**Background**

A supplier to machine builders needs a belt-driven linear slide. Its customers bolt the slide into their own handling machines, to move display panels, pickers or a second axis. They will take about 1,000 a year. It is a middle-priced product: cost matters, but so does running life. The maker is a precision machine shop. Its grinder takes loose pieces only, never an assembled body, and any mould or die has to pay for itself at this volume.

**Goals**

- Stroke 1,000 mm.
- Carry 97 kg, level and centred on the carriage, with gentle ramps.
- Reach 3,500 mm/s with light tools.
- Return to a taught position within 0.05 mm.
- Run 10,000 km on one guide.
- Keep out wires and small parts to IP40 over the whole stroke.
- Stop an empty carriage that runs away at top speed, without damage.
- Let the belt be re-tensioned while the slide is bolted down.

**Constraints**

- The bed offers a flat seat 95 mm wide, with M6 screws from below in pairs 47 mm apart, every 150 mm.
- Carriage and sensors may overhang to 125 mm overall. At one end the drive may reach 190 mm overall.
- Tool face at most 95 mm above the bed; length at most 1,650 mm, leads aside.
- At most 16 kg with the motor, since some slides are carried by another axis.
- Motor: the customers' standard 400 W, 200 V servo, 60 mm square and 125 mm long, with 50 mm pilot, 70 mm bolt circle and 14 x 30 mm shaft. It gives 1.27 N m rated and 3.8 N m peak, turns at 3,000 rpm rated and 6,000 at most, and its rotor has 0.7 kg cm².
- Tools bolt on with four M6, 60 mm apart along the travel and 93 mm across.
- Home and end-of-travel signals at 24 V; a protective earth point on the frame.
- Indoors, 10 to 40 °C.

---

**A small motor and a heavy load**

The motor is given, so I start there. The belt pulley will be about 48 mm across. Driven directly at a pitch radius of 23.9 mm, 1.27 N m gives only 53 N, and 97 kg looks to the motor like 97 x 0.0239² = 0.055 kg m², nearly 800 times its rotor. A 3:1 reduction divides that by nine, to about 90 times. At 94 % efficiency the thrust becomes 3 x 0.94 x 1.27 / 0.0239 = 150 N rated and 449 N peak. With some 5 kg of carriage, belts and rotor added to the payload, that is 1.5 m/s² rated. Ninety times the rotor is still a lot and wants low gains, but the brief asks for gentle ramps.

One turn of a 30-tooth, 5 mm pitch pulley moves the carriage 150 mm. So 3,500 mm/s needs 1,400 rpm at the drive shaft and 4,200 at the motor. That is inside its 6,000 but above its rated speed, so rated thrust holds only to 2,500 mm/s.

A motor in line with the drive shaft would make the drive end 85 + 125 = 210 mm wide before any gearbox, against 190 allowed. I fold it back instead. The motor lies across the slide just beyond the end housing, and a short toothed belt on the other side links the shafts, 82 mm apart. The width comes to 168.5 mm over the cover screws. The pulleys have 20 and 60 teeth of 3 mm pitch. A 4:1 wheel with 80 teeth would have a radius of 39 mm over its belt, and the shafts lie only 35 mm above the bed.

At peak torque this belt pulls 3.8 / 0.00955 = 398 N, so I set 200 N in each run. Motors of this size usually allow about 250 N on the shaft, and the two runs together pull 400 N. The pinion therefore ends in a journal with its own bearing, in a bridge over the belt. A jack screw draws the bridge, and the motor with it, before the motor's screws are tightened, so the bearing takes most of the pull.

**A guide that leaves room for the belt**

Two bought rails with 34 mm blocks would leave 95 - 68 = 27 mm between them on the widest seat, too little for a 30 mm belt even without walls. One rail on the centre line would sit where the belt returns. So the guide goes into the body's side walls. Two 100Cr6 raceways, 5.8 x 11.6 mm, face inwards, and the carriage is its own ball block with rows 60 mm apart.

The maker cannot grind an assembled body. The raceways are ground loose and bonded into seats that are milled along the extruded 6063 body. Their backs bear metal to metal, and the adhesive lies in a channel 0.3 mm deep behind them. It must be elastic: over 20 K the aluminium grows about 0.3 mm more than 1,246 mm of steel.

About 16 balls of 5 mm carry load in each row. With payload and carriage at 981 N and contact at 45°, each takes 981 / (32 x 0.707) = 43 N. The grooves are gothic arches with flanks of 2.6 mm radius. I estimate 1,100 MPa there, against some 2,600 MPa on a flat. The grinding wheel must really be dressed to the arch; a groove made up of straight facets would lose most of that gain.

The slider is 16MnCr5, case-hardened and ground. A hollow from below takes 0.3 kg out of it. The balls run in bought chains and return through acetal tubes and moulded end caps, with wipers outside and a grease nipple on each side.

**Closing the slot**

Bellows that fold to an eighth need 1,000 / 7 = 143 mm at each end and would push the slide past 1,650 mm. A stainless strip, 68 x 0.1 mm, needs no length. It lies over the 55 mm slot, held down by two magnet strips, and passes through the carriage over two inner rollers and under two outer ones. It bends at 53 mm radius, which is 190,000 x 0.1 / (2 x 53) = 180 MPa, modest for hard-rolled 301.

**The belt loop and its ends**

The main belt is polyurethane with steel cords, 30 mm wide. Its upper run is clamped to the carriage and its lower run returns under it. The clamp plates pass 1.1 mm below the strip, and the lower run clears the tension block by 0.9 mm. A 32-tooth pulley, the next usual size, would lift the upper run by 1.6 mm, so 30 teeth is the limit. I tension each run to 450 N, equal to the peak thrust, so that neither goes slack anywhere in the stroke.

The idler sits in a block that slides 3 mm each way. Two M4 screws in the end's bottom corners pull it, and can be reached with the slide bolted down. The belt pulls 28 mm above those screws, so the block wants to tip. A toe reaches forward and presses on a steel bottom plate with about 900 x 28.3 / 45 = 570 N.

At the drive end the main belt pulls with 900 N and the reduction belt with 400 N the other way. The more loaded of the two 6004 bearings takes 680 N, and under 900 N at peak thrust, against a rating of about 9.4 kN.

Both end housings are the same part, milled from 6061. Long screws from the end would leave 0.25 mm to the bearing seat and run into the motor plate's threads. Instead, cone-point screws from the sides bear on four studs in the body and draw the housing on with about 2 kN each.

**When the carriage runs away**

An empty carriage, with belts, pulleys and rotor, counts as 4.7 kg: 0.5 x 4.7 x 3.5² = 29 J. A 25 mm polyurethane buffer at each end should take this in about 11 mm, with up to 7 kN. The four studs hold 8 kN. This leaves out the motor, which may still push (449 x 0.011 = 5 J). At that peak the rotor loads the main belt with 7,000 x 1.1 / 4.7 = 1,640 N. Tensioned for 449 N, the belt could jump teeth, so a longer, softer buffer must be worked out, and the body lengthened to keep the stroke. After 11.5 mm, horns on the belt anchor meet the housing, 1 mm before the plastic carriage cap would.

**How the pieces are made**

Whether the body's die and the moulds pay at 1,000 slides a year is still to be worked out. Carriage caps, reduction cover and round caps are moulded in ABS, and the return caps in acetal, with draft on their deep walls. Pulleys and pinion are turned from toothed aluminium bar, so no teeth are cut here. Flat plates are laser cut.

**Leads, assembly, service**

Nothing electrical rides on the carriage. Three inductive sensors clamp in a side slot, which also carries the longest lead, and a steel flag on the carriage trips them. Both limits trip 3 mm past the stroke. An M4 thread in the body takes the earth lead.

Raceways and magnets are bonded first. The slider, with its balls and belt anchors, then runs in from one end. Studs, dowels and the housings, empty but for buffers and blanking plugs, follow, then the belt. The housings are open below, so each pulley is lifted into the belt's loop and the bottom plates close them. Strip, top cover and carriage caps come next, then the motor and its reduction.

**Check against the brief**

- Stroke: met, 1,010 mm between buffers.
- 97 kg: the drive meets it with gentle ramps, up to 1.5 m/s² rated. The guide is to be tested, and depends on the dressed wheel.
- 3,500 mm/s: within reach for light tools, at 4,200 of the motor's 6,000 rpm. With a 5 kg tool, 9.7 x 3.5² = 119 N gets there in half the stroke; that the motor gives this above its rated speed is to be checked on its torque curve.
- 0.05 mm and 10,000 km: to be tested.
- IP40: not met as drawn, and to be tested once changed. The gap between carriage and body is 1.0 mm, just the size of the test wire, so a slide that comes out slightly wide lets it in. Worse, the carriage caps' side walls stand up to 7.8 mm outside the body and leave a way in from below, where the strip is lifted. Before release the caps need inner walls over the body's top, one on each side of the strip, and the undersides of caps and slider's wings must come lower; how far has to be worked out from the tolerances, so that the gap stays under 1 mm and nothing rubs on the strip.
- Runaway stop: not shown, and to be tested with the longer buffer. The one drawn is meant for an empty carriage at top speed with the motor off, or the full payload at 0.7 m/s (25 J). A 5 kg tool at top speed brings 59 J, so the controller must limit speed near the ends. In a runaway that limit may fail too, and the carriage could break the end housing loose and throw its load. Slides that carry a load therefore need shock absorbers on the customer's machine, and the room for these past the stroke, which the model below lacks and which may lengthen the body, must be settled before release.
- Re-tensioning in place: met. The screws lie 6.7 mm above the bed, open to the end, and give 3 mm each way.
- Size: met. 85 mm on the 95 mm seat, 110.5 of 125 over grease nipple and flag, 168.5 of 190 over the drive, 85 of 95 high, 1,472 of 1,650 long, which leaves 178 mm for the longer buffers and the shock absorbers' room.
- Mass: about 13 kg of the 16 by estimate, to be weighed.
- Bed, tool and motor interfaces, signals and earth: met, with M6 pairs 47 mm apart every 150, tool holes 60 x 93, a 50 mm pilot and 70 mm circle, three 24 V sensors and the M4 thread.
- Temperature: the bond is to be tested at 10 and 40 °C, and the belt's tension too, as the aluminium moves more than the steel cords.
- Price: not costed.

design.py (build123d, millimetres) builds the pieces and their assembly, and ends with product, the parts list, where each made piece names the folder of its shop programs. Its other words: bodies: what moves as one, the first standing still; joins: how the copies of a body hold; joints: a tree, each at 0 in the pose drawn; flexible: thin and springy; stops: copies that meet at the end of a range; couples: gears, screws, belts and cables; cables: drawn only; order: each copy with the way it comes from, and how far; show: about six seconds of the product at work; stands: false if it is held, hung or bolted down; mounted: what a wall, door or bench holds; bends: pressed aside as the other moves; in_place: wound, tied or threaded where it sits; carries: the load of its use; yearly: how many are made in a year; spec: the ratings, loads, sizes and flows of such a product; drives: what moves each axis; tools: tool points with their payload. Part 1 of 3:

FILE: design.py
"""Belt-driven linear slide, 85 mm wide, 1,000 mm stroke, with a built-in ball guide and a folded 3:1 servo drive."""
import math

from build123d import *


# ---------------------------------------------------------------- body
BODY_L, BODY_W, BODY_H, STROKE = 1250, 85, 65, 1000
SIDE = BODY_W / 2
BODY_EDGE = 1
OPENING = 27.5  # half the slot under the strip
FLOOR_T, WALL_Y, LIP_Z = 5, 37, 54.5
FOOT_Y, FOOT_Z, PORT_TOP, HAUNCH = 17.5, 11, 15.5, 4  # thick floor beside the return run
SLOT_LIP = 1.3
SIDE_SLOTS = [(12.5, 3.2, 5.8, 2.8), (59.5, 2.4, 4.4, 2.2)]  # height, mouth, width, depth; the lower takes DIN 562 M3 nuts
SIDE_LINES, LINE_DEPTH = (17, 43), 0.7
MAGNET_Y, MAGNET_W, MAGNET_T, MAGNET_DEPTH, MAGNET_PLAY = 31.5, 4, 1.5, 1.7, 0.2  # they lie a little below the top
BASE_Y, BASE_PITCH, BASE_PAIRS = 23.5, 150, 8  # M6 fixing holes from below, which also pass M4 screws from above
BASE_HOLES = [((BODY_L + (2 * k + 1 - BASE_PAIRS) * BASE_PITCH) / 2, s * BASE_Y) for k in range(BASE_PAIRS) for s in (-1, 1)]
AXIS_Z, AXIS_X = 35, 35  # the pulleys' axes: height, and distance beyond the body's ends
PORT_Y, PORT_RISE, PORT_DEPTH = 33, 24, 12  # M5 for the housings' studs
WELL_D, WELL_DEPTH = 6.2, 20  # that thread begins at the floor of a well, in which the stud's shank is free to bend
PORTS = [(s * PORT_Y, AXIS_Z + t * PORT_RISE) for s in (-1, 1) for t in (-1, 1)]
PILOT_D, PILOT_L, PILOT_HOLE_L, PILOT_SLIP, PILOT_SLOT_L = 4, 12, 7, 0.03, 5  # two dowels locate each housing, one in a hole and one in a slot
PILOTS = [(s * 37, 4) for s in (-1, 1)]
NUT_WINDOW, NUT_WINDOWS_X = (8, 6.5, 1.7), (60, 1190)  # the sensors' nuts enter the far lower slot here
EARTH_X, EARTH_Z, EARTH_THREAD = 1210, 5.5, 9  # a bare M4 thread in the far side

# ---------------------------------------------------------------- ball guide
BALL_D, BALL_Y, BALL_Z, BALLS = 5, 30, 32, 41
TURN_R, SPACER_D, BALL_WAY = 6, 3, 5.4
BAND, BAND_WAY = (0.5, 6.6), (1, 7.1)  # the ball chain's side bands, and their slots: thickness, height
ARCH_R, GROOVE_R = 0.52 * BALL_D, 2.51  # gothic arch: the radius of a flank, and its distance from the ball's centre at 45 degrees
ARCH_OFFSET = (ARCH_R - GROOVE_R) / math.sqrt(2)
ROOT_D, RACE_ROOT, BLOCK_ROOT, GROOVE_ENTRY = 2.5, 2.5, 2, 3.9  # relief; from the ball's centre: its centre in raceway and slider, the apex of the lead-in cones
RACE_T, RACE_H, RACE_GAP, RACE_PLAY = 5.8, 11.6, 0.6, 0.05  # ground from 12 x 6; its back bears on the milled seat
BOND, BOND_W = 0.3, 8  # channel in the seat for an elastic adhesive: at 50 MPa of shear modulus, 20 K give 4 MPa at the ends
RACE_END = 2  # raceways and magnets stop this short of the body's ends
RACE_L = BODY_L - 2 * RACE_END
RACE_Y, LEDGE_Y, LEDGE_T = BALL_Y + RACE_GAP, 32.5, 2.5
SEAT_Y, SEAT_H = RACE_Y + RACE_T, RACE_H + RACE_PLAY
TURN_Y, RETURN_Y = BALL_Y - TURN_R, BALL_Y - 2 * TURN_R
TUBE_D, TUBE_FLATS, TUBE_OUT, RETURN_PLAY = 9, 7.6, 2, 0.05  # the return tubes stand out of the slider and pilot the caps; grease runs along a flat
RETURN_L, RETURN_H, RETURN_SCREW_Y, RETURN_BOSS, RETURN_HOLE = 12.5, 12.8, 10, (6.4, 1.3), 3.2  # the wiper plate bears on the bosses, and squeezes the wiper by 0.2
RETURN_CORES = [(24.6, 9.6, 10.7), (32.6, 9.6, 4)]  # width, height, depth
GUIDE_EAR, GUIDE_DUCT, GATE_ROOM = (2, 9), 1.6, 0.6  # ears: radius, height over both; the cap leaves room over each for the gate's vestige
WIRE_D, WIRE_TURN, WIRE_BEND = 0.8, 55, 1.5  # the retainer keeps the balls in the slider, and leads them into the turns
WIRE_R, WIRE_END = TURN_R + BALL_D / 2 + 0.15 + WIRE_D / 2, RETURN_L - TUBE_OUT - 0.3
WIPER_T, WIPER_H, WIPER_BITE, WIPER_PLATE_T, WIPER_PLATE_W = 1.5, 10, 0.2, 2, 56

# ---------------------------------------------------------------- carriage
CARRIAGE_X = 810
TABLE_Z, TABLE_Y, WING_Z = 85, 52, 66
SLIDER_X, EAR_X, EAR_Y, BAR_Y, EAR_R = 45, 58, 47.5, 36.5, 3.5
BLOCK_Y, BLOCK_Z, NECK_Y, NECK_Z = BALL_Y - RACE_GAP, 22, 26.5, 39
CHANNEL_Y, CHANNEL_Z, SEAT_Z = 35, 74.5, 76.5  # the strip's way under the top cover
HOLLOW_L, HOLLOW_W, HOLLOW_DEPTH, ROOT_R = 60, 19, 38, 0.5
ROW_Y = 41
TABLE_M6 = [(s * 30, t * 46.5) for s in (-1, 1) for t in (-1, 1)]
TABLE_M5 = [(s * 48, t * ROW_Y) for s in (-1, 1) for t in (-1, 1)]
TABLE_PINS = [(s * 38, t * ROW_Y) for s in (-1, 1) for t in (-1, 1)]
TABLE_DOWELS = [(0, t * ROW_Y) for t in (-1, 1)]
TABLE_THREAD, PIN_D, DOWEL_D, DOWEL_DEPTH = 8, 4, 5, 6
WINDOW_W, WINDOW_H, WINDOW_Z, WINDOW_DEPTH, POCKET_R = 10.5, 8, 72, 9, 1.7
LOCK_X, LOCK_Z, LOCK_POCKET_W, LOCK_POCKET_Z, LOCK_POCKET_DEPTH = -13.5, 79.5, 8, (69, 82.5), 4
NIPPLE_X, NIPPLE_Z, NIPPLE_POCKET_X, NIPPLE_POCKET_L, NIPPLE_POCKET_H, NIPPLE_POCKET_DEPTH = 9.5, 72.5, 13.5, 19, 10, 6
NIPPLE_THREAD, GREASE_D, RISER_Y, RISER_TOP, PLUG_L, PLUG_THREAD = 4.5, 2.5, 22.6, 72, 4, 5.5
TOP_Z, TOP_X, TOP_PLAY = 84.5, 32, 0.1
LOCK_THREAD, CAP_THREAD, RETURN_THREAD, ANCHOR_THREAD, CLAMP_THREAD, SOLE_THREAD = 10, 9, 8, 10, 9.5, 6.5
TOP_HOLES = [(12.5, -17, 8), (12.5, 17, 8), (-26, 0, 7)]
PAD_L, PAD_W, PAD_T, PAD_PEGS, PAD_PRESS = 102, 69, 1, (7, 7, 3), 0.1  # the slide pad under the top cover, and how high its pegs stand in those holes
CAP_WALL, CAP_PLAY, CAP_BREAK_X, NOSE_X, NOSE_Y, NOSE_Z, NOSE_R = 2, 0.2, 61.5, 107.5, 42, 73.5, 4
RIB_Y, RIB_W, RIB_END, RIB_NOSE, CAP_EDGE = 28, 12, 103, (98, 4), 0.8
KEY_HOLE, LUG_X, LUG_T, LUG_BARB, LUG_FLARE = 5.8, 88, 2, 0.2, 0.3  # the outer roller's bearings snap into two lugs
DRAFT, PIN_DRAFT, SHUT_DRAFT = 1, 0.6, 3  # the last on faces along which the halves of a mould shut on each other
CAP_ROOT, TOP_END_CHAMFER = CAP_WALL / 2, 0.8  # the fillet at the root of the cap's bulkhead, and the top cover's chamfer that clears it
BULKHEAD_X, TOP_END_Z = EAR_X + CAP_WALL - 0.1, TOP_Z - CAP_WALL - CAP_PLAY
ROLLER_D, ROLLER_L, ROLLER_BORE, ROLLER_BORE_L = 8, 72.4, 3.1, 8
ROLLER_PIN_D, ROLLER_PIN_L, ROLLER_PIN_Y, PIN_PRESS = 3, 14, 28.4, 0.02
ROLLER_BEARING, ROLLER_SHOULDER_D, LUG_Y = (3, 7, 3), 4, 36.7  # 683
STRIP_W, STRIP_T, STRIP_GRIP, STRIP_Z = 68, 0.1, 10, 75  # thickness, grip and lift
LIFT_X, LIFT_Z = 53.5, STRIP_Z - ROLLER_D / 2  # inner rollers
LAY_X, LAY_Z = 93, BODY_H + STRIP_T + ROLLER_D / 2  # outer rollers
CROWN_Z, CROWN_X = SEAT_Z - PAD_T - STRIP_T, LIFT_X  # the strip's underside where the pad holds it down, and where it leaves the pad
for _ in range(20):  # it falls in two like arcs, the upper of which touches the inner roller
    STRIP_R = ((LAY_X - CROWN_X) ** 2 + (CROWN_Z - BODY_H) ** 2) / (4 * (CROWN_Z - BODY_H))
    CROWN_X = LIFT_X - math.sqrt((STRIP_R - ROLLER_D / 2) ** 2 - (STRIP_R + LIFT_Z - CROWN_Z) ** 2)

# ---------------------------------------------------------------- belts and pulleys
PITCH, TEETH, BELT_W = 5, 30, 30  # HTD 5M
MAIN_FORM = dict(pitch=PITCH, back=1.17, land=0.57, root=3.1, waist=2.9, height=2.06)
PULLEY_OD, PULLEY_FACE, MAIN_GROOVE = 46.6, 32, (2.16, 3.2, 0.45)  # groove: depth, diameter, tip radius
PITCH_R = PITCH * TEETH / (2 * math.pi)
FLANGE_D, FLANGE_T, FLANGE_SEAT, FLANGE_PRESS = 50, 1.5, 38, 0.08
HUB_D, HUB_NOSE, HUB_Y, WHEEL_HUB_D = 30, 27, 24.3, 26
SMALL_PITCH, PINION_TEETH, WHEEL_TEETH, SMALL_BELT_TEETH, SMALL_BELT_W = 3, 20, 60, 96, 20  # 3GT; this width bears the 400 N of the motor's peak torque
SMALL_FORM = dict(pitch=SMALL_PITCH, back=0.85, land=0.38, root=1.9, waist=1.7, height=1.1)
PINION_OD, WHEEL_OD, SMALL_GROOVE = 18.34, 56.54, (1.15, 1.9, 0.25)
SMALL_FACE, SMALL_Y = 21, 54.3  # the toothed faces begin this far from the middle
WHEEL_RECESS_D, WHEEL_RECESS, END_WASHER = 26, 2.5, (6.4, 17, 3)
MOTOR_SHAFT_D, MOTOR_SHAFT_L = 14, 30
COLLET_D, COLLET_L, COLLET_SLIT, COLLET_ROOT, PINION_BORE_L = 16, 8.2, 1, 0.5, 27
COLLAR_D, COLLAR_W, COLLAR_SCREW_X, COLLAR_SEAT = 30, 8, 11, 3
PINION_BEARING, PINION_FLANGE, PINION_FLANGE_HUB = (10, 22, 6), (22, 1), (13.5, 0.4)  # 6900; diameter and thickness
JOURNAL_D, JOURNAL_SEAT = PINION_BEARING[0] + 0.01, SMALL_FACE + PINION_FLANGE[1] + PINION_FLANGE_HUB[1]  # k5 for the inner ring; where that begins on the pinion
ANCHOR_X, ANCHOR_Z, ANCHOR_W, CHIN_X, CHIN_Z = 95, 40, 52, 66, 23  # the chin reaches down in front of the wiper, to meet the buffer
ANCHOR_BOLT_Y, ANCHOR_BOLT_Z, ANCHOR_GRIP = 12.5, 49, 27
HORN_X, HORN_GAP = NOSE_X + 1, 39  # two horns beside the buffer meet the housing before the carriage cap can
LAND_Z = AXIS_Z + PULLEY_OD / 2
ANCHOR_TOP = round(LAND_Z + MAIN_FORM["land"] + MAIN_FORM["back"] - 0.1, 1)  # the plate squeezes the belt
ANCHOR_GROOVES = [50 + k * PITCH for k in range(10)]
ANCHOR_GROOVE, ANCHOR_CHANNEL, BELT_END = (35, 3.3, 2.2), 31, 47.5  # groove: length, width, depth
CLAMP_X, CLAMP_L, CLAMP_T = 75, 40, 4
CLAMP_SCREWS = [(s * 12, t * 20.5) for s in (-1, 1) for t in (-1, 1)]  # they come out beside the inner roller
BUFFER_D, BUFFER_H, BUFFER_STUD, BUFFER_Z = 25, 25, (6, 6), 37  # stops the empty carriage with belts, pulleys and rotor from top speed, before the horns meet

# ---------------------------------------------------------------- end housings
HOUSING_L, HOUSING_H, RIDGE_H, RIDGE_L, BEVEL = 66.5, 68.5, 73, 13, 4.5
RECESS_D, RECESS_DEPTH, PRY_L, PRY_W, PRY_DEPTH = 51, 1.5, 5, 4, 3  # a blade reaches under the cap through the notches
PRY_NOTCHES = [(-AXIS_X + RECESS_D / 2, AXIS_Z, 0), (-AXIS_X, AXIS_Z - RECESS_D / 2, 90)]  # place and direction
FACE_SQUARE, FACE_THREAD = 41, 10
FACE_HOLES = [(-AXIS_X + s * FACE_SQUARE / 2, AXIS_Z + t * FACE_SQUARE / 2) for s in (-1, 1) for t in (-1, 1)]
ROOM_X, ROOM_Y, ROOM_Z, ROOM_R = (-63.5, -6), 24.5, 62, 8.5
BELT_WAY_W, LOWER_WAY_Z, UPPER_WAY_Z, UPPER_WAY_H = 36, 16, 58, 7
SOLE_L, SOLE_Y, SOLE_T, SOLE_R, SOLE_PLAY = 65, 30.3, 2.5, 3.5, 0.2
SOLE_SINK = 0.4  # the bottom plate lies this far above the mounting face, so that a thick sheet never stands proud of it
SOLE_SEAT = SOLE_SINK + SOLE_T
SOLE_SCREWS = [(x, s * y) for x, y in ((-60.5, 26), (-5, 23.5)) for s in (-1, 1)]
TAB_X, TAB_Y, TAB_Z, TAB_R = (-54, -37.5), 39.8, 10.9, 1.7  # room for the tension block's ears to move 3 mm each way
NOTCH_X, NOTCH_Y, NOTCH_Z, NOTCH_R, TENSION_Y, TENSION_Z = -57, 31.5, 10.5, 3.2, 35.5, 6.7
YOKE_LOCK = (-25, 6.4)  # a set screw on the far side locks the tension block
STRIP_SLOT_W, STRIP_SLOT_H, STRIP_SLOT_L, STRIP_SCREW_X, STRIP_SCREW_Y, STRIP_CLAMP_T = 72, 3.2, 11, -5.5, 22.5, 2.5
STUD_D, STUD_HOLE, STUD_L, STUD_WAIST, STUD_FLANK, STUD_TAIL, STUD_KEY = 7.9, 8.3, 9.7, 3.8, 4.6, 10, 3
STUD_THREAD, STUD_RELIEF, STUD_COLLAR, STUD_CENTRE = 5, (3.8, 2), (6, 1.5), 2
STUD_RIM, STUD_SEAT = (-WELL_DEPTH - (WELL_D - d) / 2 * math.tan(math.radians(20)) for d in (STUD_COLLAR[0], STUD_THREAD))  # the collar's cone lies on the well's drilled floor
STUD_END = STUD_SEAT - STUD_TAIL
STUD_HOLE_L, GRUB_X, GRUB_MOUTH, GRUB_TIP, ENTRY_L, ENTRY_W, ENTRY_DEPTH = 10, -5.2, 6.4, 0.5, 10, 6.5, 0.8
GRUB_Y = PORT_Y + STUD_WAIST / 2 - GRUB_X - STUD_FLANK + GRUB_TIP / 2  # a set screw's tip, with its cone on the stud's flank and room to go deeper
DRIVE_BEARING, IDLER_BEARING = (20, 42, 12), (15, 32, 9)  # 6004 and 6002
DRIVE_CLIP, IDLER_CLIP = (44.5, 1.85, 1.75, 4.1), (33.7, 1.3, 1.2, 3.2)  # DIN 472: groove, its width, ring thickness and width
IDLER_SEAT = IDLER_BEARING[1] - 0.02  # N7, as the outer rings turn with the pulley
BEARING_OUT = HUB_Y + DRIVE_BEARING[2]
CLIP_Y = BEARING_OUT + 0.15  # end float, so that the circlips never pinch the bearings
IDLER_Y = PULLEY_FACE / 2 + FLANGE_T
IDLER_IN = IDLER_Y - IDLER_BEARING[2]
LID_PLAY, LID_SKIRT, LID_SKIRT_PLAY, LID_RIBS, LID_RIB_W, LID_RIB_H = 0.3, 2.6, 0.1, 6, 0.8, 0.15  # only the crush ribs bite, by 0.1
CHEEK_X, CHEEK_Y, CHEEK_LEAD, YOKE_PLAY, YOKE_WEB_Z, YOKE_EAR_L = (-15, 17.5), 18.6, 1.5, 0.2, 9.1, 8
SPACER_RIM, SPACER_SPIGOT = (19.6, 1), (IDLER_BEARING[0] + 0.01, 8)  # the idler's spacers: diameter and length, the spigot k5
TOE_X, TOE_Y, TOE_R = 30, BELT_WAY_W / 2 - 0.3, 4.5  # the toe keeps the block from tipping under the belt's pull
YOKE_Y, YOKE_EAR_Y, YOKE_EAR_R = ROOM_Y - YOKE_PLAY, TAB_Y - 0.3, 2
AXLE_SEATS, AXLE_PLAY, AXLE_L, AXLE_NOSE = (12, 10), 0.04, 48, 1.5  # in the near and the far cheek, on which its shoulder stops
SHAFT_COLLAR, SHAFT_END_D, SHAFT_STEP, SHAFT_END, SHAFT_THREAD = (25, 2), 15, 36, 72.3, 16
SHAFT_D, SHAFT_RELIEF = DRIVE_BEARING[0] + 0.01, (19.4, 2)  # k6 for the inner rings
PULLEY_BORE = SHAFT_D + 0.04  # slides over the journal; the end screw clamps the hub between the inner rings
MAIN_KEY, END_KEY, END_KEY_Z = (6, 28, 3.5, 2.8), (5, 25, 3, 2.3), 55  # DIN 6885: width, length, depth in shaft and hub

# ---------------------------------------------------------------- motor and reduction
PLATE_L, PLATE_H, PLATE_T, PLATE_R = 155, 66, 8, 4
SPIGOT_D, SPIGOT_H, HUB_WAY = 50.95, 1.3, 30
MOTOR_SQUARE, MOTOR_L, MOTOR_FLANGE, MOTOR_SEAM, FLUTE, FLUTE_R = 60, 125, 6.5, 89, 19, 4.5
MOTOR_PILOT, MOTOR_PILOT_H, MOTOR_PCD = 50, 3, 70  # the usual 60 mm servo flange
MOTOR_BOLTS = [(s * MOTOR_PCD / 8 ** 0.5, t * MOTOR_PCD / 8 ** 0.5) for s in (-1, 1) for t in (-1, 1)]
MOTOR_LEADS = [(70, 6.5), (106, 6)]  # power and encoder: place along the motor, diameter
GLAND_D, GLAND_H = 12, 8
ADJUST, PILOT_SLOT, PILOT_DEPTH, SHAFT_WAY = (-4.5, 1.5), MOTOR_PILOT + 0.1, 3.5, 33  # the motor comes in far enough to lift its belt over the flange
BRIDGE_X, BRIDGE_W, BRIDGE_H, BRIDGE_WEB, BRIDGE_R, BRIDGE_THREAD = (-32.5, 29), 58, 32.3, 5.9, 4.2, 12  # carries the pinion's outboard bearing
BRIDGE_ROOM, BRIDGE_NOTCH = (18, 40, 6.5), (25, 18, 3.5, 8.5)  # for pinion and belt, and for the lug: end, width, radius, height
JACK_X, JACK_W, JACK_H, JACK_Z = (27.5, 32), 10, 7.5, 4  # the lug of the screw that tensions the belt, from the motor's axis
COVER_DEPTH, COVER_WALL, COVER_EDGE, COVER_INSET, POST_D, SCALLOP_D, SCALLOP_DEPTH = 35, 2, 1, 4.2, 6.4, 6.4, 2.5
PLATE_MID = PLATE_L / 2 - AXIS_X
COVER_SCREWS = [(s * (PLATE_L / 2 - COVER_INSET), t * (PLATE_H / 2 - COVER_INSET)) for s in (-1, 1) for t in (-1, 1)]
MOTOR_DISTANCE = 82
for _ in range(8):  # the distance at which the endless belt is taut
    WRAP = math.asin((WHEEL_TEETH - PINION_TEETH) * SMALL_PITCH / (2 * math.pi * MOTOR_DISTANCE))
    MOTOR_DISTANCE = SMALL_PITCH * (SMALL_BELT_TEETH - (WHEEL_TEETH + PINION_TEETH) / 2 - WRAP * (WHEEL_TEETH - PINION_TEETH) / math.pi) / (2 * math.cos(WRAP))
DRIVE_X = BODY_L + AXIS_X
MOTOR_X = DRIVE_X + MOTOR_DISTANCE
SLOT_X, SLOT_TRAVEL = MOTOR_DISTANCE + sum(ADJUST) / 2, ADJUST[1] - ADJUST[0]

# ---------------------------------------------------------------- sensors
SENSOR_L, SENSOR_H, SENSOR_T, SENSOR_SEAT, SENSOR_Z = 30, 12, 8, 4.8, SIDE_SLOTS[0][0]
SENSOR_LEAD, SENSOR_PLUG, MOTOR_PLUG = 2.4, (10, 34), (16, 40)
FLAG_X, FLAG_SCREWS, FLAG_T, FLAG_STEM, FLAG_W, FLAG_Z = 3, (69.5, 76.5), 4, 13, 20, (7, 19, 31, 81)
FLAG_THREAD = 5.2
SENSOR_SPOT, TRIP, HOME = 10, 3, 60  # sensing spot before a sensor's middle; the limits trip this far past the stroke; home before the far limit
LIMITS_X = [BODY_L / 2 + FLAG_X + SENSOR_SPOT + s * (STROKE / 2 + FLAG_W / 2 + TRIP) for s in (-1, 1)]
SENSORS_X = (LIMITS_X[0], LIMITS_X[1] - HOME, LIMITS_X[1])
RING, RING_BARREL, RING_END, SPRING_WASHER = (4.3, 8, 1.6), (4.2, 2.6, 7), 14, (4.3, 9, 0.5)  # the earth lead's terminal and its washer

# ---------------------------------------------------------------- screws and their holes
THREAD_PITCH = {3: 0.5, 4: 0.7, 5: 0.8, 6: 1}
CLEARANCE = {3: 3.4, 4: 4.5, 5: 5.5, 6: 6.6}
CAP_HEAD = {3: (5.5, 2.5), 4: (7, 3), 5: (8.5, 4), 6: (10, 5)}  # ISO 4762: head, key
SET_KEY = {3: 1.5, 4: 2, 5: 2.5, 6: 3}
SUNK_HEAD = 2.24  # ISO 10642: head over thread diameter
LEAD_IN, EDGE_BREAK, SMALL_BREAK = 0.5, 0.4, 0.3

UP, DOWN = (Align.CENTER, Align.CENTER, Align.MIN), (Align.CENTER, Align.CENTER, Align.MAX)


def facing(normal, points):
    """Places on a face whose outward normal is given."""
    return Locations(*[Plane(origin=p, z_dir=normal).location for p in points])


def bore(d, depth):
    Cylinder(d / 2, depth, align=DOWN, mode=Mode.SUBTRACT)


def drilled(d, depth):
    """A blind hole with the point of a 140 degree drill."""
    bore(d, depth)
    with Locations((0, 0, -depth)):
        Cone(0, d / 2, d / 2 * math.tan(math.radians(20)), align=DOWN, mode=Mode.SUBTRACT)


def tap_drill(size):
    return round(size - THREAD_PITCH[size], 1)


def pilot_depth(size, depth):
    return depth + 3 * THREAD_PITCH[size]


def tapped(size, depth):
    bore(size, depth)
    drilled(tap_drill(size), pilot_depth(size, depth))


def countersink(d):
    Cone(0, d / 2, d / 2, align=DOWN, mode=Mode.SUBTRACT)


def cut_slot(length, width, depth, face):
    """A round-ended slot at the origin of that face, with its edge broken."""
    with BuildSketch() as floor:
        SlotOverall(length, width)
    extrude(face * floor.sketch, amount=-depth, mode=Mode.SUBTRACT)
    extrude(face.offset(-SMALL_BREAK) * floor.sketch, amount=SMALL_BREAK, taper=-45, mode=Mode.SUBTRACT)


def span(x, y, z, mode=Mode.ADD):
    """A block between the given limits."""
    with Locations((min(x), min(y), min(z))):
        Box(abs(x[1] - x[0]), abs(y[1] - y[0]), abs(z[1] - z[0]), align=Align.MIN, mode=mode)


def both(half):
    """A closed outline from its right half."""
    return [*half, *[(-u, v) for u, v in reversed(half) if u]]


def turned(profile):
    """The half section of a solid of revolution about z, from (radius, z) corners."""
    with BuildSketch(Plane.XZ) as half:
        Polygon(*profile, align=None)
    return half.sketch


def toothed_bar(od, teeth, groove):
    """The section of pulley stock, with the round grooves that its belt's teeth fit."""
    depth, d, tip = groove
    with BuildSketch() as section:
        Circle(od / 2)
        with PolarLocations(od / 2 - depth + d / 2, teeth, start_angle=180 / teeth):
            Circle(d / 2, mode=Mode.SUBTRACT)
        fillet([v for v in section.vertices() if abs(v.Y) > 0.01 and math.hypot(v.X, v.Y) > od / 2 - 0.01], tip)
    return section.sketch


# ================================================================ body and guide
def body_section(stock=0):
    """stock: left in the raceways' seats, which are milled straight."""
    seat, low, high = SEAT_Y - stock, BALL_Z - SEAT_H / 2, BALL_Z + SEAT_H / 2
    with BuildSketch() as section:
        Polygon(*both([(SIDE - BODY_EDGE, 0), (SIDE, BODY_EDGE), (SIDE, BODY_H - BODY_EDGE), (SIDE - BODY_EDGE, BODY_H)]), align=None)
        Polygon(*both([(FOOT_Y, FLOOR_T), (FOOT_Y + 1.5, FOOT_Z), (OPENING, FOOT_Z), (OPENING + 1.5, PORT_TOP), (WALL_Y - HAUNCH, PORT_TOP), (WALL_Y, PORT_TOP + HAUNCH),
                       (WALL_Y, low - LEDGE_T - 1.5), (LEDGE_Y, low - LEDGE_T), (LEDGE_Y, low + stock), (seat, low + stock), (seat, high - stock), (LEDGE_Y, high - stock), (LEDGE_Y, high + LEDGE_T),
                       (WALL_Y, high + LEDGE_T + 1.5), (WALL_Y, LIP_Z - 2), (WALL_Y - 2, LIP_Z), (OPENING + 1, LIP_Z), (OPENING, LIP_Z + 1), (OPENING, BODY_H)]),
                align=None, mode=Mode.SUBTRACT)
        for s in (-1, 1):
            for z, mouth, width, depth in SIDE_SLOTS:
                with Locations((s * (SIDE - SLOT_LIP / 2), z)):
                    Rectangle(SLOT_LIP, mouth, mode=Mode.SUBTRACT)
                with Locations((s * (SIDE - SLOT_LIP - depth / 2), z)):
                    Rectangle(depth, width, mode=Mode.SUBTRACT)
            with Locations(*[(s * SIDE, z) for z in SIDE_LINES]):
                RegularPolygon(LINE_DEPTH, 4, mode=Mode.SUBTRACT)
            if not stock:
                with Locations((s * seat, BALL_Z)):
                    Rectangle(2 * BOND, BOND_W, mode=Mode.SUBTRACT)
            with Locations((s * MAGNET_Y, BODY_H)):
                Rectangle(MAGNET_W + 2 * MAGNET_PLAY, 2 * MAGNET_DEPTH, mode=Mode.SUBTRACT)
    return section.sketch


def make_body():
    with BuildPart() as body:
        extrude(Plane.YZ * body_section(), amount=BODY_L, dir=(1, 0, 0))
        for x, way in ((0, -1), (BODY_L, 1)):
            with facing((way, 0, 0), [(x, y, z) for y, z in PORTS]):
                drilled(WELL_D, WELL_DEPTH)
                tapped(5, WELL_DEPTH + PORT_DEPTH)
            with facing((way, 0, 0), [(x, y, z) for y, z in PILOTS]):
                drilled(PILOT_D - PIN_PRESS, PILOT_HOLE_L)
        with BuildSketch(Plane.XZ.offset(-SIDE)):
            with Locations(*[(x, SIDE_SLOTS[0][0]) for x in NUT_WINDOWS_X]):
                RectangleRounded(*NUT_WINDOW)
        extrude(amount=SLOT_LIP + SIDE_SLOTS[0][3], mode=Mode.SUBTRACT)
        with facing((0, 0, -1), [(x, y, 0) for x, y in BASE_HOLES]):
            bore(6, FOOT_Z + 1)
        with facing((0, 1, 0), [(EARTH_X, SIDE, EARTH_Z)]):
            tapped(4, EARTH_THREAD)
    return body.part


def ball_groove(root):
    """A gothic arch round a ball at the origin, with its relieved root towards -y."""
    with BuildSketch() as groove:
        with Locations((ARCH_OFFSET, ARCH_OFFSET)):
            Circle(ARCH_R)
        with Locations((-ARCH_OFFSET, ARCH_OFFSET)):
            Circle(ARCH_R, mode=Mode.INTERSECT)
        with Locations((0, -root / 2)):
            SlotCenterToCenter(root, ROOT_D, rotation=90)
    return groove.sketch


def make_raceway():
    """Its grooved face is z = 0."""
    groove = ball_groove(RACE_ROOT)
    with BuildPart() as raceway:
        span((0, RACE_L), (-RACE_H / 2, RACE_H / 2), (-RACE_T, 0))
        chamfer(raceway.edges().filter_by(Axis.Y).group_by(Axis.Z)[-1], LEAD_IN)
        with BuildSketch(Plane.YZ):
            with Locations((0, RACE_GAP)):
                add(groove)
        extrude(amount=RACE_L, mode=Mode.SUBTRACT)
        with Locations(Location((0, 0, RACE_GAP), 180), (RACE_L, 0, RACE_GAP)):
            countersink(2 * GROOVE_ENTRY)
    return raceway.part


def make_magnet_strip():
    with BuildPart() as magnet:
        span((0, RACE_L), (-MAGNET_W / 2, MAGNET_W / 2), (0, MAGNET_T))
    return magnet.part


def make_cover_strip():
    """As it lies: flat on the body, and sprung over the carriage's inner rollers against the slide pad."""
    slope = math.asin((LAY_X - CROWN_X) / (2 * STRIP_R))
    with BuildPart() as strip:
        with BuildSketch(Plane.XZ):
            with BuildLine():
                for lift in (0, STRIP_T):
                    for s, end in ((-1, -STRIP_GRIP), (1, BODY_L + STRIP_GRIP)):
                        over = [(CARRIAGE_X + s * (CROWN_X + (STRIP_R + lift) * math.sin(a)), CROWN_Z - STRIP_R + (STRIP_R + lift) * math.cos(a)) for a in (0, slope / 2, slope)]
                        under = [(CARRIAGE_X + s * (LAY_X - (STRIP_R - lift) * math.sin(a)), BODY_H + STRIP_R - (STRIP_R - lift) * math.cos(a)) for a in (slope, slope / 2, 0)]
                        ThreePointArc(*over)
                        ThreePointArc(*under)
                        Line(under[-1], (end, BODY_H + lift))
                    Line((CARRIAGE_X - CROWN_X, CROWN_Z + lift), (CARRIAGE_X + CROWN_X, CROWN_Z + lift))
                for end in (-STRIP_GRIP, BODY_L + STRIP_GRIP):
                    Line((end, BODY_H), (end, BODY_H + STRIP_T))
            make_face()
        extrude(amount=STRIP_W / 2, both=True)
    return strip.part


def make_strip_clamp():
    with BuildPart() as clamp:
        with BuildSketch():
            RectangleRounded(STRIP_GRIP - 1, STRIP_W, 1)
        extrude(amount=STRIP_CLAMP_T)
    return clamp.part


# ================================================================ carriage
def make_slider():
    """Table and ball block in one piece; heights count from the body's base."""
    groove = ball_groove(BLOCK_ROOT)
    with BuildPart() as slider:
        with BuildSketch(Plane.XY.offset(WING_Z)) as plan:
            Rectangle(2 * EAR_X, 2 * EAR_Y)
            Rectangle(2 * SLIDER_X, 2 * TABLE_Y)
            with Locations((-SLIDER_X - 20, 0), (SLIDER_X + 20, 0)):
                RectangleRounded(40, 2 * BAR_Y, EAR_R, mode=Mode.SUBTRACT)
        extrude(amount=TABLE_Z - WING_Z)
        with BuildSketch(Plane.YZ):
            Polygon(*both([(BLOCK_Y, BLOCK_Z), (BLOCK_Y, NECK_Z), (NECK_Y, NECK_Z), (NECK_Y, WING_Z)]), align=None)
            for s in (-1, 1):
                with Locations((s * BALL_Y, BALL_Z)):
                    add(groove, rotation=-90 * s, mode=Mode.SUBTRACT)
            with Locations((-RETURN_Y, BALL_Z), (RETURN_Y, BALL_Z)):
                Circle(TUBE_D / 2, mode=Mode.SUBTRACT)
        extrude(amount=SLIDER_X, both=True)
        fillet([e for e in slider.edges().filter_by(Axis.X) if math.isclose(abs(e.center().Y), NECK_Y)], ROOT_R)
        with BuildSketch(Plane.YZ) as channel:
            Polygon(*both([(CHANNEL_Y, CHANNEL_Z), (CHANNEL_Y, SEAT_Z), (BAR_Y, SEAT_Z), (BAR_Y, TABLE_Z)]), align=None)
            fillet([v for v in channel.vertices() if (round(abs(v.X), 2), round(v.Y, 2)) in ((CHANNEL_Y, CHANNEL_Z), (BAR_Y, SEAT_Z))], ROOT_R)
        extrude(amount=EAR_X, both=True, mode=Mode.SUBTRACT)
        with BuildSketch(Plane.XY.offset(BLOCK_Z)):
            SlotOverall(HOLLOW_L, HOLLOW_W)
        extrude(amount=HOLLOW_DEPTH, mode=Mode.SUBTRACT)
        # the table's holes
        with Locations(*[(x, y, TABLE_Z) for x, y in TABLE_M6]):
            bore(6, TABLE_Z - WINDOW_Z)
        with Locations(*[(x, y, TABLE_Z) for x, y in TABLE_M5]):
            tapped(5, TABLE_THREAD)
        for holes, d in ((TABLE_PINS, PIN_D), (TABLE_DOWELS, DOWEL_D)):
            with Locations(*[(x, y, TABLE_Z) for x, y in holes]):
                drilled(d, DOWEL_DEPTH)
        # the two sides are alike, turned half round
        for s in (1, -1):
            side = Plane(origin=(0, -s * TABLE_Y, 0), x_dir=(s, 0, 0), z_dir=(0, -s, 0))
            with BuildSketch(side):
                with Locations(*{(x, WINDOW_Z) for x, _ in TABLE_M6}):
                    RectangleRounded(WINDOW_W, WINDOW_H, POCKET_R)
            extrude(amount=-WINDOW_DEPTH, mode=Mode.SUBTRACT)
            with BuildSketch(side):
                with Locations((LOCK_X, sum(LOCK_POCKET_Z) / 2)):
                    RectangleRounded(LOCK_POCKET_W, LOCK_POCKET_Z[1] - LOCK_POCKET_Z[0], POCKET_R)
            extrude(amount=-LOCK_POCKET_DEPTH, mode=Mode.SUBTRACT)
            with BuildSketch(side):
                with Locations((NIPPLE_POCKET_X, NIPPLE_Z)):
                    SlotOverall(NIPPLE_POCKET_L, NIPPLE_POCKET_H)
            extrude(amount=-NIPPLE_POCKET_DEPTH, mode=Mode.SUBTRACT)
            with Locations(side):
                with Locations((LOCK_X, LOCK_Z)):
                    bore(CLEARANCE[3], TABLE_Y - BAR_Y)
                with Locations((NIPPLE_X, NIPPLE_Z, -NIPPLE_POCKET_DEPTH)):
                    tapped(4, NIPPLE_THREAD)
                    bore(GREASE_D, TABLE_Y - NIPPLE_POCKET_DEPTH - RISER_Y)
                with Locations((-LIFT_X, LIFT_Z), (LIFT_X, LIFT_Z)):
                    bore(ROLLER_PIN_D - PIN_PRESS, TABLE_Y - BAR_Y)
            with facing((0, 0, -1), [(s * NIPPLE_X, -s * RISER_Y, BLOCK_Z)]):  # grease riser; it opens on the return tube's flat
                bore(6, PLUG_THREAD)
                drilled(tap_drill(6), RISER_TOP - BLOCK_Z)
            with facing((s, 0, 0), [(s * SLIDER_X, t * RETURN_Y, BALL_Z) for t in (-1, 1)]):
                countersink(TUBE_D + 2 * LEAD_IN)
            with facing((0, s, 0), [(t * SLIDER_X, s * BALL_Y, BALL_Z) for t in (-1, 1)]):  # the balls come under load gradually
                countersink(2 * GROOVE_ENTRY)
            with facing((s, 0, 0), [(s * SLIDER_X, t * RETURN_SCREW_Y, BALL_Z) for t in (-1, 1)]):
                tapped(3, RETURN_THREAD)
            with facing((s, 0, 0), [(s * SLIDER_X, t * ANCHOR_BOLT_Y, ANCHOR_BOLT_Z) for t in (-1, 1)]):
                tapped(5, ANCHOR_THREAD)
        with facing((0, 1, 0), [(FLAG_X, TABLE_Y, z) for z in FLAG_SCREWS]):
            tapped(3, FLAG_THREAD)
    return slider.part


def make_top_cover():
    """Bridges the strip; its underside is z = 0."""
    y = BAR_Y - TOP_PLAY
    with BuildPart() as cover:
        with BuildSketch(Plane.XZ):
            Polygon(*both([(EAR_X, 0), (EAR_X, TOP_END_Z - SEAT_Z), (TOP_X, TOP_END_Z - SEAT_Z), (TOP_X, TOP_Z - SEAT_Z)]), align=None)
        extrude(amount=y, both=True)
        ends = cover.edges().filter_by(Axis.Y).filter_by(lambda e: math.isclose(abs(e.center().X), EAR_X) and e.center().Z > 0)
        chamfer(ends, TOP_END_CHAMFER)
        chamfer(cover.edges().group_by(Axis.Z)[-1], SMALL_BREAK)
        chamfer(cover.edges().group_by(Axis.Z)[0], ROOT_R)
        for u, v, d in TOP_HOLES:
            with Locations((u, v, TOP_Z - SEAT_Z)):
                bore(d, TOP_Z - SEAT_Z)
        for s in (-1, 1):
            with facing((0, -s, 0), [(s * LOCK_X, -s * y, LOCK_Z - SEAT_Z)]):
                tapped(3, LOCK_THREAD)
            with facing((s, 0, 0), [(s * EAR_X, t * RIB_Y, LOCK_Z - SEAT_Z) for t in (-1, 1)]):
                tapped(3, CAP_THREAD)
    return cover.part


def make_slide_pad():
    """Holds the strip's arch down and clear of the top cover, which lies on z = 0."""
    with BuildPart() as pad:
        with BuildSketch():
            RectangleRounded(PAD_L, PAD_W, 2)
        extrude(amount=-PAD_T)
        chamfer(pad.edges().group_by(Axis.Z)[0], EDGE_BREAK)
        for (x, y, d), height in zip(TOP_HOLES, PAD_PEGS):
            r, lean = (d + PAD_PRESS) / 2, height * math.tan(math.radians(DRAFT / 2))
            with Locations((x, y)):
                Cone(r, r - lean, height, align=UP)
            chamfer(pad.edges(Select.LAST).group_by(Axis.Z)[-1], EDGE_BREAK)
            with Locations((x, y, -PAD_T)):
                Cone(r - PAD_T, r - PAD_T - lean, height, align=UP, mode=Mode.SUBTRACT)
    return pad.part


def cap_form(inset, rear, lean=DRAFT):
    """The wedge of a carriage cap with its two ribs, set in by inset, from x = rear to the nose; its sides have that inset at half their height."""
    taper = math.atan2(TABLE_Y - NOSE_Y, NOSE_X - CAP_BREAK_X)
    slope = math.atan2(TOP_Z - NOSE_Z, NOSE_X - CAP_BREAK_X)
    top, rib_top = TOP_Z - inset, RIB_NOSE[0] - inset / 2
    rim = inset - (top - WING_Z) / 2 * math.tan(math.radians(lean - DRAFT))
    nose, knee, brow = NOSE_X - rim, CAP_BREAK_X - rim * math.tan(taper / 2), CAP_BREAK_X - inset * math.tan(slope / 2)
    wide, narrow = TABLE_Y - rim, TABLE_Y - rim - (nose - knee) * math.tan(taper)
    with BuildPart() as form:
        with BuildSketch(Plane.XY.offset(WING_Z)) as plan:
            Polygon((rear, -wide), (knee, -wide), (nose, -narrow), (nose, narrow), (knee, wide), (rear, wide), align=None)
            fillet(plan.vertices().group_by(Axis.X)[-1], NOSE_R - rim)
        extrude(amount=top - WING_Z, taper=lean)
        with BuildSketch(Plane.XZ):
            Polygon((brow, top), (NOSE_X + 1, top - (NOSE_X + 1 - brow) * math.tan(slope)), (NOSE_X + 1, top + 1), (brow, top + 1), align=None)
        extrude(amount=TABLE_Y, both=True, mode=Mode.SUBTRACT)
        fillet([e for e in form.edges() if e.bounding_box().min.Z > WING_Z + 1 and abs(e.center().Y) > 1 or e.center().X > nose - 1 and e.center().Z > WING_Z + 4.5], CAP_EDGE)
        with BuildSketch(Plane.XY.offset(NOSE_Z - CAP_WALL)):
            with Locations(*[(CAP_BREAK_X - 1, s * RIB_Y) for s in (-1, 1)]):
                Rectangle(RIB_END - inset - CAP_BREAK_X + 1, RIB_W - 2 * inset + 0.4, align=(Align.MIN, Align.CENTER))
        extrude(amount=top - NOSE_Z + CAP_WALL, taper=DRAFT)
        with BuildSketch(Plane.XZ):
            Polygon((rib_top, top), (RIB_END + 1, top - RIB_NOSE[1] * (RIB_END + 1 - rib_top) / (RIB_END - RIB_NOSE[0])), (RIB_END + 1, top + 1), (rib_top, top + 1), align=None)
        extrude(amount=TABLE_Y, both=True, mode=Mode.SUBTRACT)
    return form.part


def cap_room():
    """The inside of a carriage cap, run on past its open end."""
    return cap_form(CAP_WALL, TOP_X - 5, SHUT_DRAFT)


def cap_pins():
    """The ways for the two screws and their key, through the ribs."""
    with BuildPart() as pins:
        with facing((1, 0, 0), [(NOSE_X + 10, s * RIB_Y, LOCK_Z) for s in (-1, 1)]):
            Cylinder(KEY_HOLE / 2, NOSE_X + 10 - BULKHEAD_X, align=DOWN)
            Cylinder(CLEARANCE[3] / 2, NOSE_X + 11 - EAR_X, align=DOWN)
    return pins.part


def make_carriage_cap():
    """x counts from the carriage's middle, z from the body's base."""
    roof, seat = TOP_Z - CAP_WALL, ROLLER_BEARING[1] / 2
    with BuildPart() as ribs:  # the bulkhead that the screws bear on, and the lugs for the roller's bearings
        with BuildSketch(Plane.XY.offset(SEAT_Z)):
            with Locations((EAR_X + CAP_WALL / 2, 0)):
                Rectangle(CAP_WALL - 0.2, 2 * BAR_Y)
        extrude(amount=roof - SEAT_Z + 0.5, taper=-DRAFT)
        span((EAR_X - CAP_WALL, BULKHEAD_X + CAP_WALL), (-ROW_Y, ROW_Y), (roof, TOP_Z))
        fillet(ribs.faces().filter_by(Plane.XY).sort_by(Axis.Z)[1].inner_wires()[0].edges(), CAP_ROOT)
        with BuildSketch(Plane.XY.offset(WING_Z)):
            with Locations(*[(LUG_X, s * (LUG_Y + LUG_T / 2)) for s in (-1, 1)]):
                Rectangle(NOSE_X - LUG_X, LUG_T, align=(Align.MIN, Align.CENTER))
        extrude(amount=roof - WING_Z, taper=-DRAFT)
        with BuildSketch(Plane.XZ):  # a flared mouth and a throat below each seat
            with Locations((LAY_X, LAY_Z)):
                Circle(seat)
                Polygon(*both([(seat + LUG_FLARE, WING_Z - LAY_Z), (seat - LUG_BARB, -math.sqrt(seat ** 2 - (seat - LUG_BARB) ** 2)), (0, 0)]), align=None)
        extrude(amount=TABLE_Y, both=True, mode=Mode.SUBTRACT)
    with BuildPart() as room:
        add(cap_room())
        add(ribs.part, mode=Mode.SUBTRACT)
    with BuildPart() as cap:
        add(cap_form(0, SLIDER_X + CAP_PLAY))
        add(room.part, mode=Mode.SUBTRACT)
        span((TOP_X + CAP_PLAY, EAR_X), (CAP_PLAY - BAR_Y, BAR_Y - CAP_PLAY), (roof, TOP_Z))  # the tongue between the bars
        for s in (-1, 1):
            span((TOP_X, EAR_X + CAP_PLAY / 2), (s * (BAR_Y - CAP_PLAY), s * (EAR_Y + CAP_PLAY)), (SEAT_Z - 1, TABLE_Z), Mode.SUBTRACT)
        add(cap_pins(), mode=Mode.SUBTRACT)
    return cap.part


def make_strip_roller():
    with BuildPart() as roller:
        Cylinder(ROLLER_D / 2, ROLLER_L)
        chamfer(roller.edges().filter_by(GeomType.CIRCLE), LEAD_IN)
        for s in (-1, 1):
            with facing((0, 0, s), [(0, 0, s * ROLLER_L / 2)]):
                drilled(ROLLER_BORE, ROLLER_BORE_L)
    return roller.part


def roller_end():
    """Radius and z of the outer roller, from the end of a journal to the barrel."""
    journal, end = (ROLLER_BEARING[0] + PIN_PRESS) / 2, LUG_Y + ROLLER_BEARING[2]
    return [(journal - 0.3, end), (journal, end - 0.3), (journal, LUG_Y), (ROLLER_SHOULDER_D / 2, LUG_Y), (ROLLER_SHOULDER_D / 2, ROLLER_L / 2),
            (ROLLER_D / 2 - LEAD_IN, ROLLER_L / 2), (ROLLER_D / 2, ROLLER_L / 2 - LEAD_IN)]


def make_outer_roller():
    half = [(0, LUG_Y + ROLLER_BEARING[2]), *roller_end()]
    with BuildPart() as roller:
        revolve(turned([*half, *[(r, -z) for r, z in reversed(half)]]), Axis.Z)
    return roller.part


def tube_outline(play):
    """The return tube's outside, with its two flats."""
    with BuildSketch() as outline:
        Circle((TUBE_D + play) / 2)
        Rectangle(TUBE_FLATS + play, 2 * TUBE_D, mode=Mode.INTERSECT)
    return outline.sketch


def tube_section():
    outline = tube_outline(-RETURN_PLAY)
    with BuildSketch() as section:
        add(outline)
        Circle(BALL_WAY / 2, mode=Mode.SUBTRACT)
        Rectangle(*BAND_WAY, mode=Mode.SUBTRACT)
    return section.sketch


def make_return_tube():
    """Lines a return bore from end to end, with slots for the ball chain's bands."""
    with BuildPart() as tube:
        extrude(Plane.YZ * tube_section(), amount=SLIDER_X + TUBE_OUT, both=True)
    return tube.part


def half_round(r, height):
    """A drafted tongue that stands on the slider's end face and ends round the centre of a turn."""
    with BuildPart() as tongue:
        with BuildSketch(Plane.YZ.offset(-TUBE_OUT)):
            Rectangle(4 * r, height)
        extrude(amount=TUBE_OUT + r + 1, taper=DRAFT / 2)
        with BuildSketch():
            with Locations((-TUBE_OUT, 0)):
                SlotCenterToCenter(2 * TUBE_OUT, 2 * r)
        extrude(amount=height, both=True, mode=Mode.INTERSECT)
    return tongue.part


def ball_turn():
    """The balls' way round a turn, from the slider's end face and back to it."""
    with BuildPart() as way:
        with BuildSketch(Plane.YZ):
            with Locations((TURN_R, 0)):
                Circle(BALL_WAY / 2)
        revolve(axis=-Axis.Z, revolution_arc=180)
        with facing((-1, 0, 0), [(-TUBE_OUT, s * TURN_R, 0) for s in (-1, 1)]):
            Cylinder(BALL_WAY / 2, TUBE_OUT, align=DOWN)
    return way.part

def guide_cores():
    """A step for the end of the tube, and the duct that takes grease from its flat to the balls."""
    flat = TUBE_FLATS / 2 - TURN_R
    with BuildPart() as cores:
        span((-TUBE_OUT, 0), (-TURN_R, -GUIDE_EAR[0]), (-TUBE_D, TUBE_D))
        span((-TUBE_OUT, TURN_R), (flat, flat + GUIDE_DUCT), (-GUIDE_DUCT / 2, GUIDE_DUCT / 2))
    return cores.part


def make_return_guide():
    """The inside of a turn; the loaded row is on its +y side."""
    with BuildPart() as guide:
        add(half_round(TURN_R - BAND_WAY[0] / 2, BAND_WAY[1] - RETURN_PLAY))
        add(half_round(*GUIDE_EAR))
        add(ball_turn(), mode=Mode.SUBTRACT)
        add(guide_cores(), mode=Mode.SUBTRACT)
    return guide.part


def wire_end(out=0):
    """Where the retainer follows a turn, and then bends back into the cap: the points of both arcs, out from its centre line."""
    turn = math.radians(WIRE_TURN)
    x, y = (WIRE_R + WIRE_BEND) * math.sin(turn), (WIRE_R + WIRE_BEND) * math.cos(turn)
    return ([((WIRE_R + out) * math.sin(a), (WIRE_R + out) * math.cos(a)) for a in (0, turn / 2, turn)],
            [(x - (WIRE_BEND - out) * math.sin(a), y - (WIRE_BEND - out) * math.cos(a)) for a in (turn, turn / 2, 0)])


def make_ball_retainer():
    """y counts from the centres of the turns."""
    with BuildPart() as wire:
        with BuildLine() as path:
            for s in (-1, 1):
                arc, bend = ([(s * (SLIDER_X + TUBE_OUT + x), y) for x, y in points] for points in wire_end())
                ThreePointArc(*arc)
                ThreePointArc(*bend)
                tip = Line(bend[-1], (s * (SLIDER_X + TUBE_OUT + WIRE_END), bend[-1][1])) @ 1
            Line((-arc[0][0], WIRE_R), arc[0])
        with BuildSketch(Plane(origin=tip, z_dir=(1, 0, 0))):
            Circle(WIRE_D / 2)
        sweep(path=path.wire())
    return wire.part


def turn_pocket():
    """What a return cap leaves free at one turn: for balls, bands, guide, tube and retainer."""
    slot, end = WIRE_D + 2 * RETURN_PLAY, RETURN_L - TUBE_OUT
    arc, bend = wire_end(slot / 2)
    y = bend[-1][1]
    with BuildPart() as pocket:
        add(half_round(TURN_R + BAND_WAY[0] / 2, BAND_WAY[1] + RETURN_PLAY))
        add(half_round(GUIDE_EAR[0] + RETURN_PLAY, GUIDE_EAR[1] + 2 * GATE_ROOM))
        add(ball_turn())
        extrude(Plane.YZ * Pos(-TURN_R, 0) * tube_outline(0), amount=TUBE_OUT, dir=(-1, 0, 0))
        with BuildSketch():
            with BuildLine():
                ThreePointArc(*arc)
                ThreePointArc(*bend)
                Polyline(bend[-1], (end, y), (end, y - slot), (0, y - slot), arc[0])
            make_face()
        extrude(amount=slot / 2, both=True)
    return pocket.part


def return_cap_pockets():
    length = RETURN_L + RETURN_BOSS[1]
    with BuildPart() as pockets:
        with Locations(*[Rot(turn, 0, 0) * Pos(TUBE_OUT, TURN_Y) for turn in (0, 180)]):
            add(turn_pocket())
        with facing((-1, 0, 0), [(0, s * RETURN_SCREW_Y, 0) for s in (-1, 1)]):
            Cone(RETURN_HOLE / 2, RETURN_HOLE / 2 + length * math.tan(math.radians(PIN_DRAFT)), length, align=DOWN)
    return pockets.part


def return_cap_blank():
    """Cored from the wiper's side, round two screw bosses; the ends, where the turns open, lean more."""
    boss, rise = RETURN_BOSS
    with BuildPart() as blank:
        with BuildSketch(Plane.YZ):
            Rectangle(2 * BALL_Y, RETURN_H)
        extrude(amount=RETURN_L, taper=DRAFT / 2)
        with BuildSketch(Plane.XY.rotated((0, 0, -90))):
            Trapezoid(2 * BALL_Y, RETURN_L, 90 - SHUT_DRAFT, align=(Align.CENTER, Align.MIN))
        extrude(amount=RETURN_H, both=True, mode=Mode.INTERSECT)
        for width, height, depth in RETURN_CORES:
            with BuildSketch(Plane.YZ.offset(RETURN_L)):
                RectangleRounded(width, height, 1)
            extrude(amount=-depth, taper=DRAFT / 2, mode=Mode.SUBTRACT)
        with facing((1, 0, 0), [(0, s * RETURN_SCREW_Y, 0) for s in (-1, 1)]):
            Cone(boss / 2 + (RETURN_L + rise) * math.tan(math.radians(PIN_DRAFT)), boss / 2, RETURN_L + rise, align=UP)
    return blank.part


def make_return_cap():
    """Turns both ball rows at one end; it is screwed to the slider's face at x = 0."""
    with BuildPart() as cap:
        add(return_cap_blank())
        add(return_cap_pockets(), mode=Mode.SUBTRACT)
    return cap.part


def make_ball_chain():
    """Balls, the resin spacers between them and the bands that link these, round one circuit."""
    x = SLIDER_X + TUBE_OUT
    with BuildLine() as path:
        Line((-x, TURN_R), (x, TURN_R))
        ThreePointArc((x, TURN_R), (x + TURN_R, 0), (x, -TURN_R))
        Line((x, -TURN_R), (-x, -TURN_R))
        ThreePointArc((-x, -TURN_R), (-x - TURN_R, 0), (-x, TURN_R))
    centres = [path.wire() @ (k / BALLS) for k in range(BALLS)]
    links = [Plane(origin=path.wire() @ t, x_dir=(0, 0, 1), z_dir=path.wire() % t).location for t in ((k + 0.5) / BALLS for k in range(BALLS))]
    with BuildPart() as chain:
        for s in (-1, 1):
            with BuildSketch(Plane.XY.offset(s * BAND[1] / 2)):
                SlotCenterToCenter(2 * x, 2 * TURN_R + BAND[0])
                SlotCenterToCenter(2 * x, 2 * TURN_R - BAND[0], mode=Mode.SUBTRACT)
            extrude(amount=-s * (BAND[1] - BALL_WAY) / 2)
        with Locations(*links):
            Cylinder(SPACER_D / 2, 2)
            Box(BAND[1] - BAND[0], BAND[0] / 2, BAND[0])
        with Locations(*centres):
            Sphere(BALL_D / 2)
    return chain.part


def make_wiper():
    with BuildPart() as wiper:
        with BuildSketch():
            Rectangle(2 * (RACE_Y + WIPER_BITE), WIPER_H)
            with Locations((-BALL_Y, 0), (BALL_Y, 0)):
                Circle(GROOVE_R + WIPER_BITE)
                SlotCenterToCenter(2 * RACE_ROOT, ROOT_D)
            with Locations((-RETURN_SCREW_Y, 0), (RETURN_SCREW_Y, 0)):
                Circle(RETURN_BOSS[0] / 2, mode=Mode.SUBTRACT)
        extrude(amount=WIPER_T)
    return wiper.part


def make_wiper_plate():
    with BuildPart() as plate:
        with BuildSketch():
            RectangleRounded(WIPER_PLATE_W, WIPER_H, 1.5)
            with Locations((-RETURN_SCREW_Y, 0), (RETURN_SCREW_Y, 0)):
                Circle(CLEARANCE[3] / 2, mode=Mode.SUBTRACT)
        extrude(amount=WIPER_PLATE_T)
    return plate.part


def make_belt_anchor():
    """x counts from the carriage's middle, z from the body's base."""
    length, width, depth = ANCHOR_GROOVE
    with BuildPart() as anchor:
        with BuildSketch(Plane.XZ):
            Polygon((SLIDER_X, ANCHOR_Z), (CHIN_X, ANCHOR_Z), (CHIN_X, CHIN_Z), (HORN_X, CHIN_Z), (HORN_X, ANCHOR_TOP), (SLIDER_X, ANCHOR_TOP), align=None)
        extrude(amount=ANCHOR_W / 2, both=True)
        span((ANCHOR_X, HORN_X), (-HORN_GAP / 2, HORN_GAP / 2), (CHIN_Z, ANCHOR_TOP), Mode.SUBTRACT)
        span((SLIDER_X, ANCHOR_X), (-ANCHOR_CHANNEL / 2, ANCHOR_CHANNEL / 2), (LAND_Z, ANCHOR_TOP), Mode.SUBTRACT)
        with BuildSketch(Plane.XY.offset(LAND_Z - depth)):
            with Locations(*[(x, 0) for x in ANCHOR_GROOVES]):
                SlotOverall(length, width, rotation=90)
        extrude(amount=2 * depth, mode=Mode.SUBTRACT)
        with Locations(*[(CLAMP_X + x, y, ANCHOR_TOP) for x, y in CLAMP_SCREWS]):
            tapped(4, CLAMP_THREAD)
        with facing((1, 0, 0), [(ANCHOR_X, s * ANCHOR_BOLT_Y, ANCHOR_BOLT_Z) for s in (-1, 1)]):
            bore(CLEARANCE[5], ANCHOR_X - SLIDER_X)
            bore(CAP_HEAD[5][0] + 1, ANCHOR_X - SLIDER_X - ANCHOR_GRIP)
    return anchor.part


def make_belt_clamp():
    with BuildPart() as clamp:
        with BuildSketch():
            RectangleRounded(CLAMP_L, ANCHOR_W, 2)
        extrude(amount=CLAMP_T)
        with Locations(*[(x, y, CLAMP_T) for x, y in CLAMP_SCREWS]):
            bore(CLEARANCE[4], CLAMP_T)
            countersink(4 * SUNK_HEAD)
    return clamp.part


def flag_outline():
    bottom, shoulder, waist, top = FLAG_Z
    return both([(FLAG_W / 2, bottom), (FLAG_W / 2, shoulder), (FLAG_STEM / 2, waist), (FLAG_STEM / 2, top)])


def make_sensor_flag():
    """y counts from the body's base."""
    with BuildPart() as flag:
        with BuildSketch() as flat:
            Polygon(*flag_outline(), align=None)
            fillet(flat.vertices(), 1.5)
        extrude(amount=FLAG_T)
        with Locations(*[(0, z, FLAG_T) for z in FLAG_SCREWS]):
            bore(CLEARANCE[3], FLAG_T)
            countersink(3 * SUNK_HEAD)
    return flag.part


# ================================================================ end housings
def housing_outline():
    foot = -RIDGE_L - (RIDGE_H - HOUSING_H)
    return [(0, 0), (0, RIDGE_H), (-RIDGE_L, RIDGE_H), (foot, HOUSING_H), (BEVEL - HOUSING_L, HOUSING_H), (-HOUSING_L, HOUSING_H - BEVEL), (-HOUSING_L, 0)]
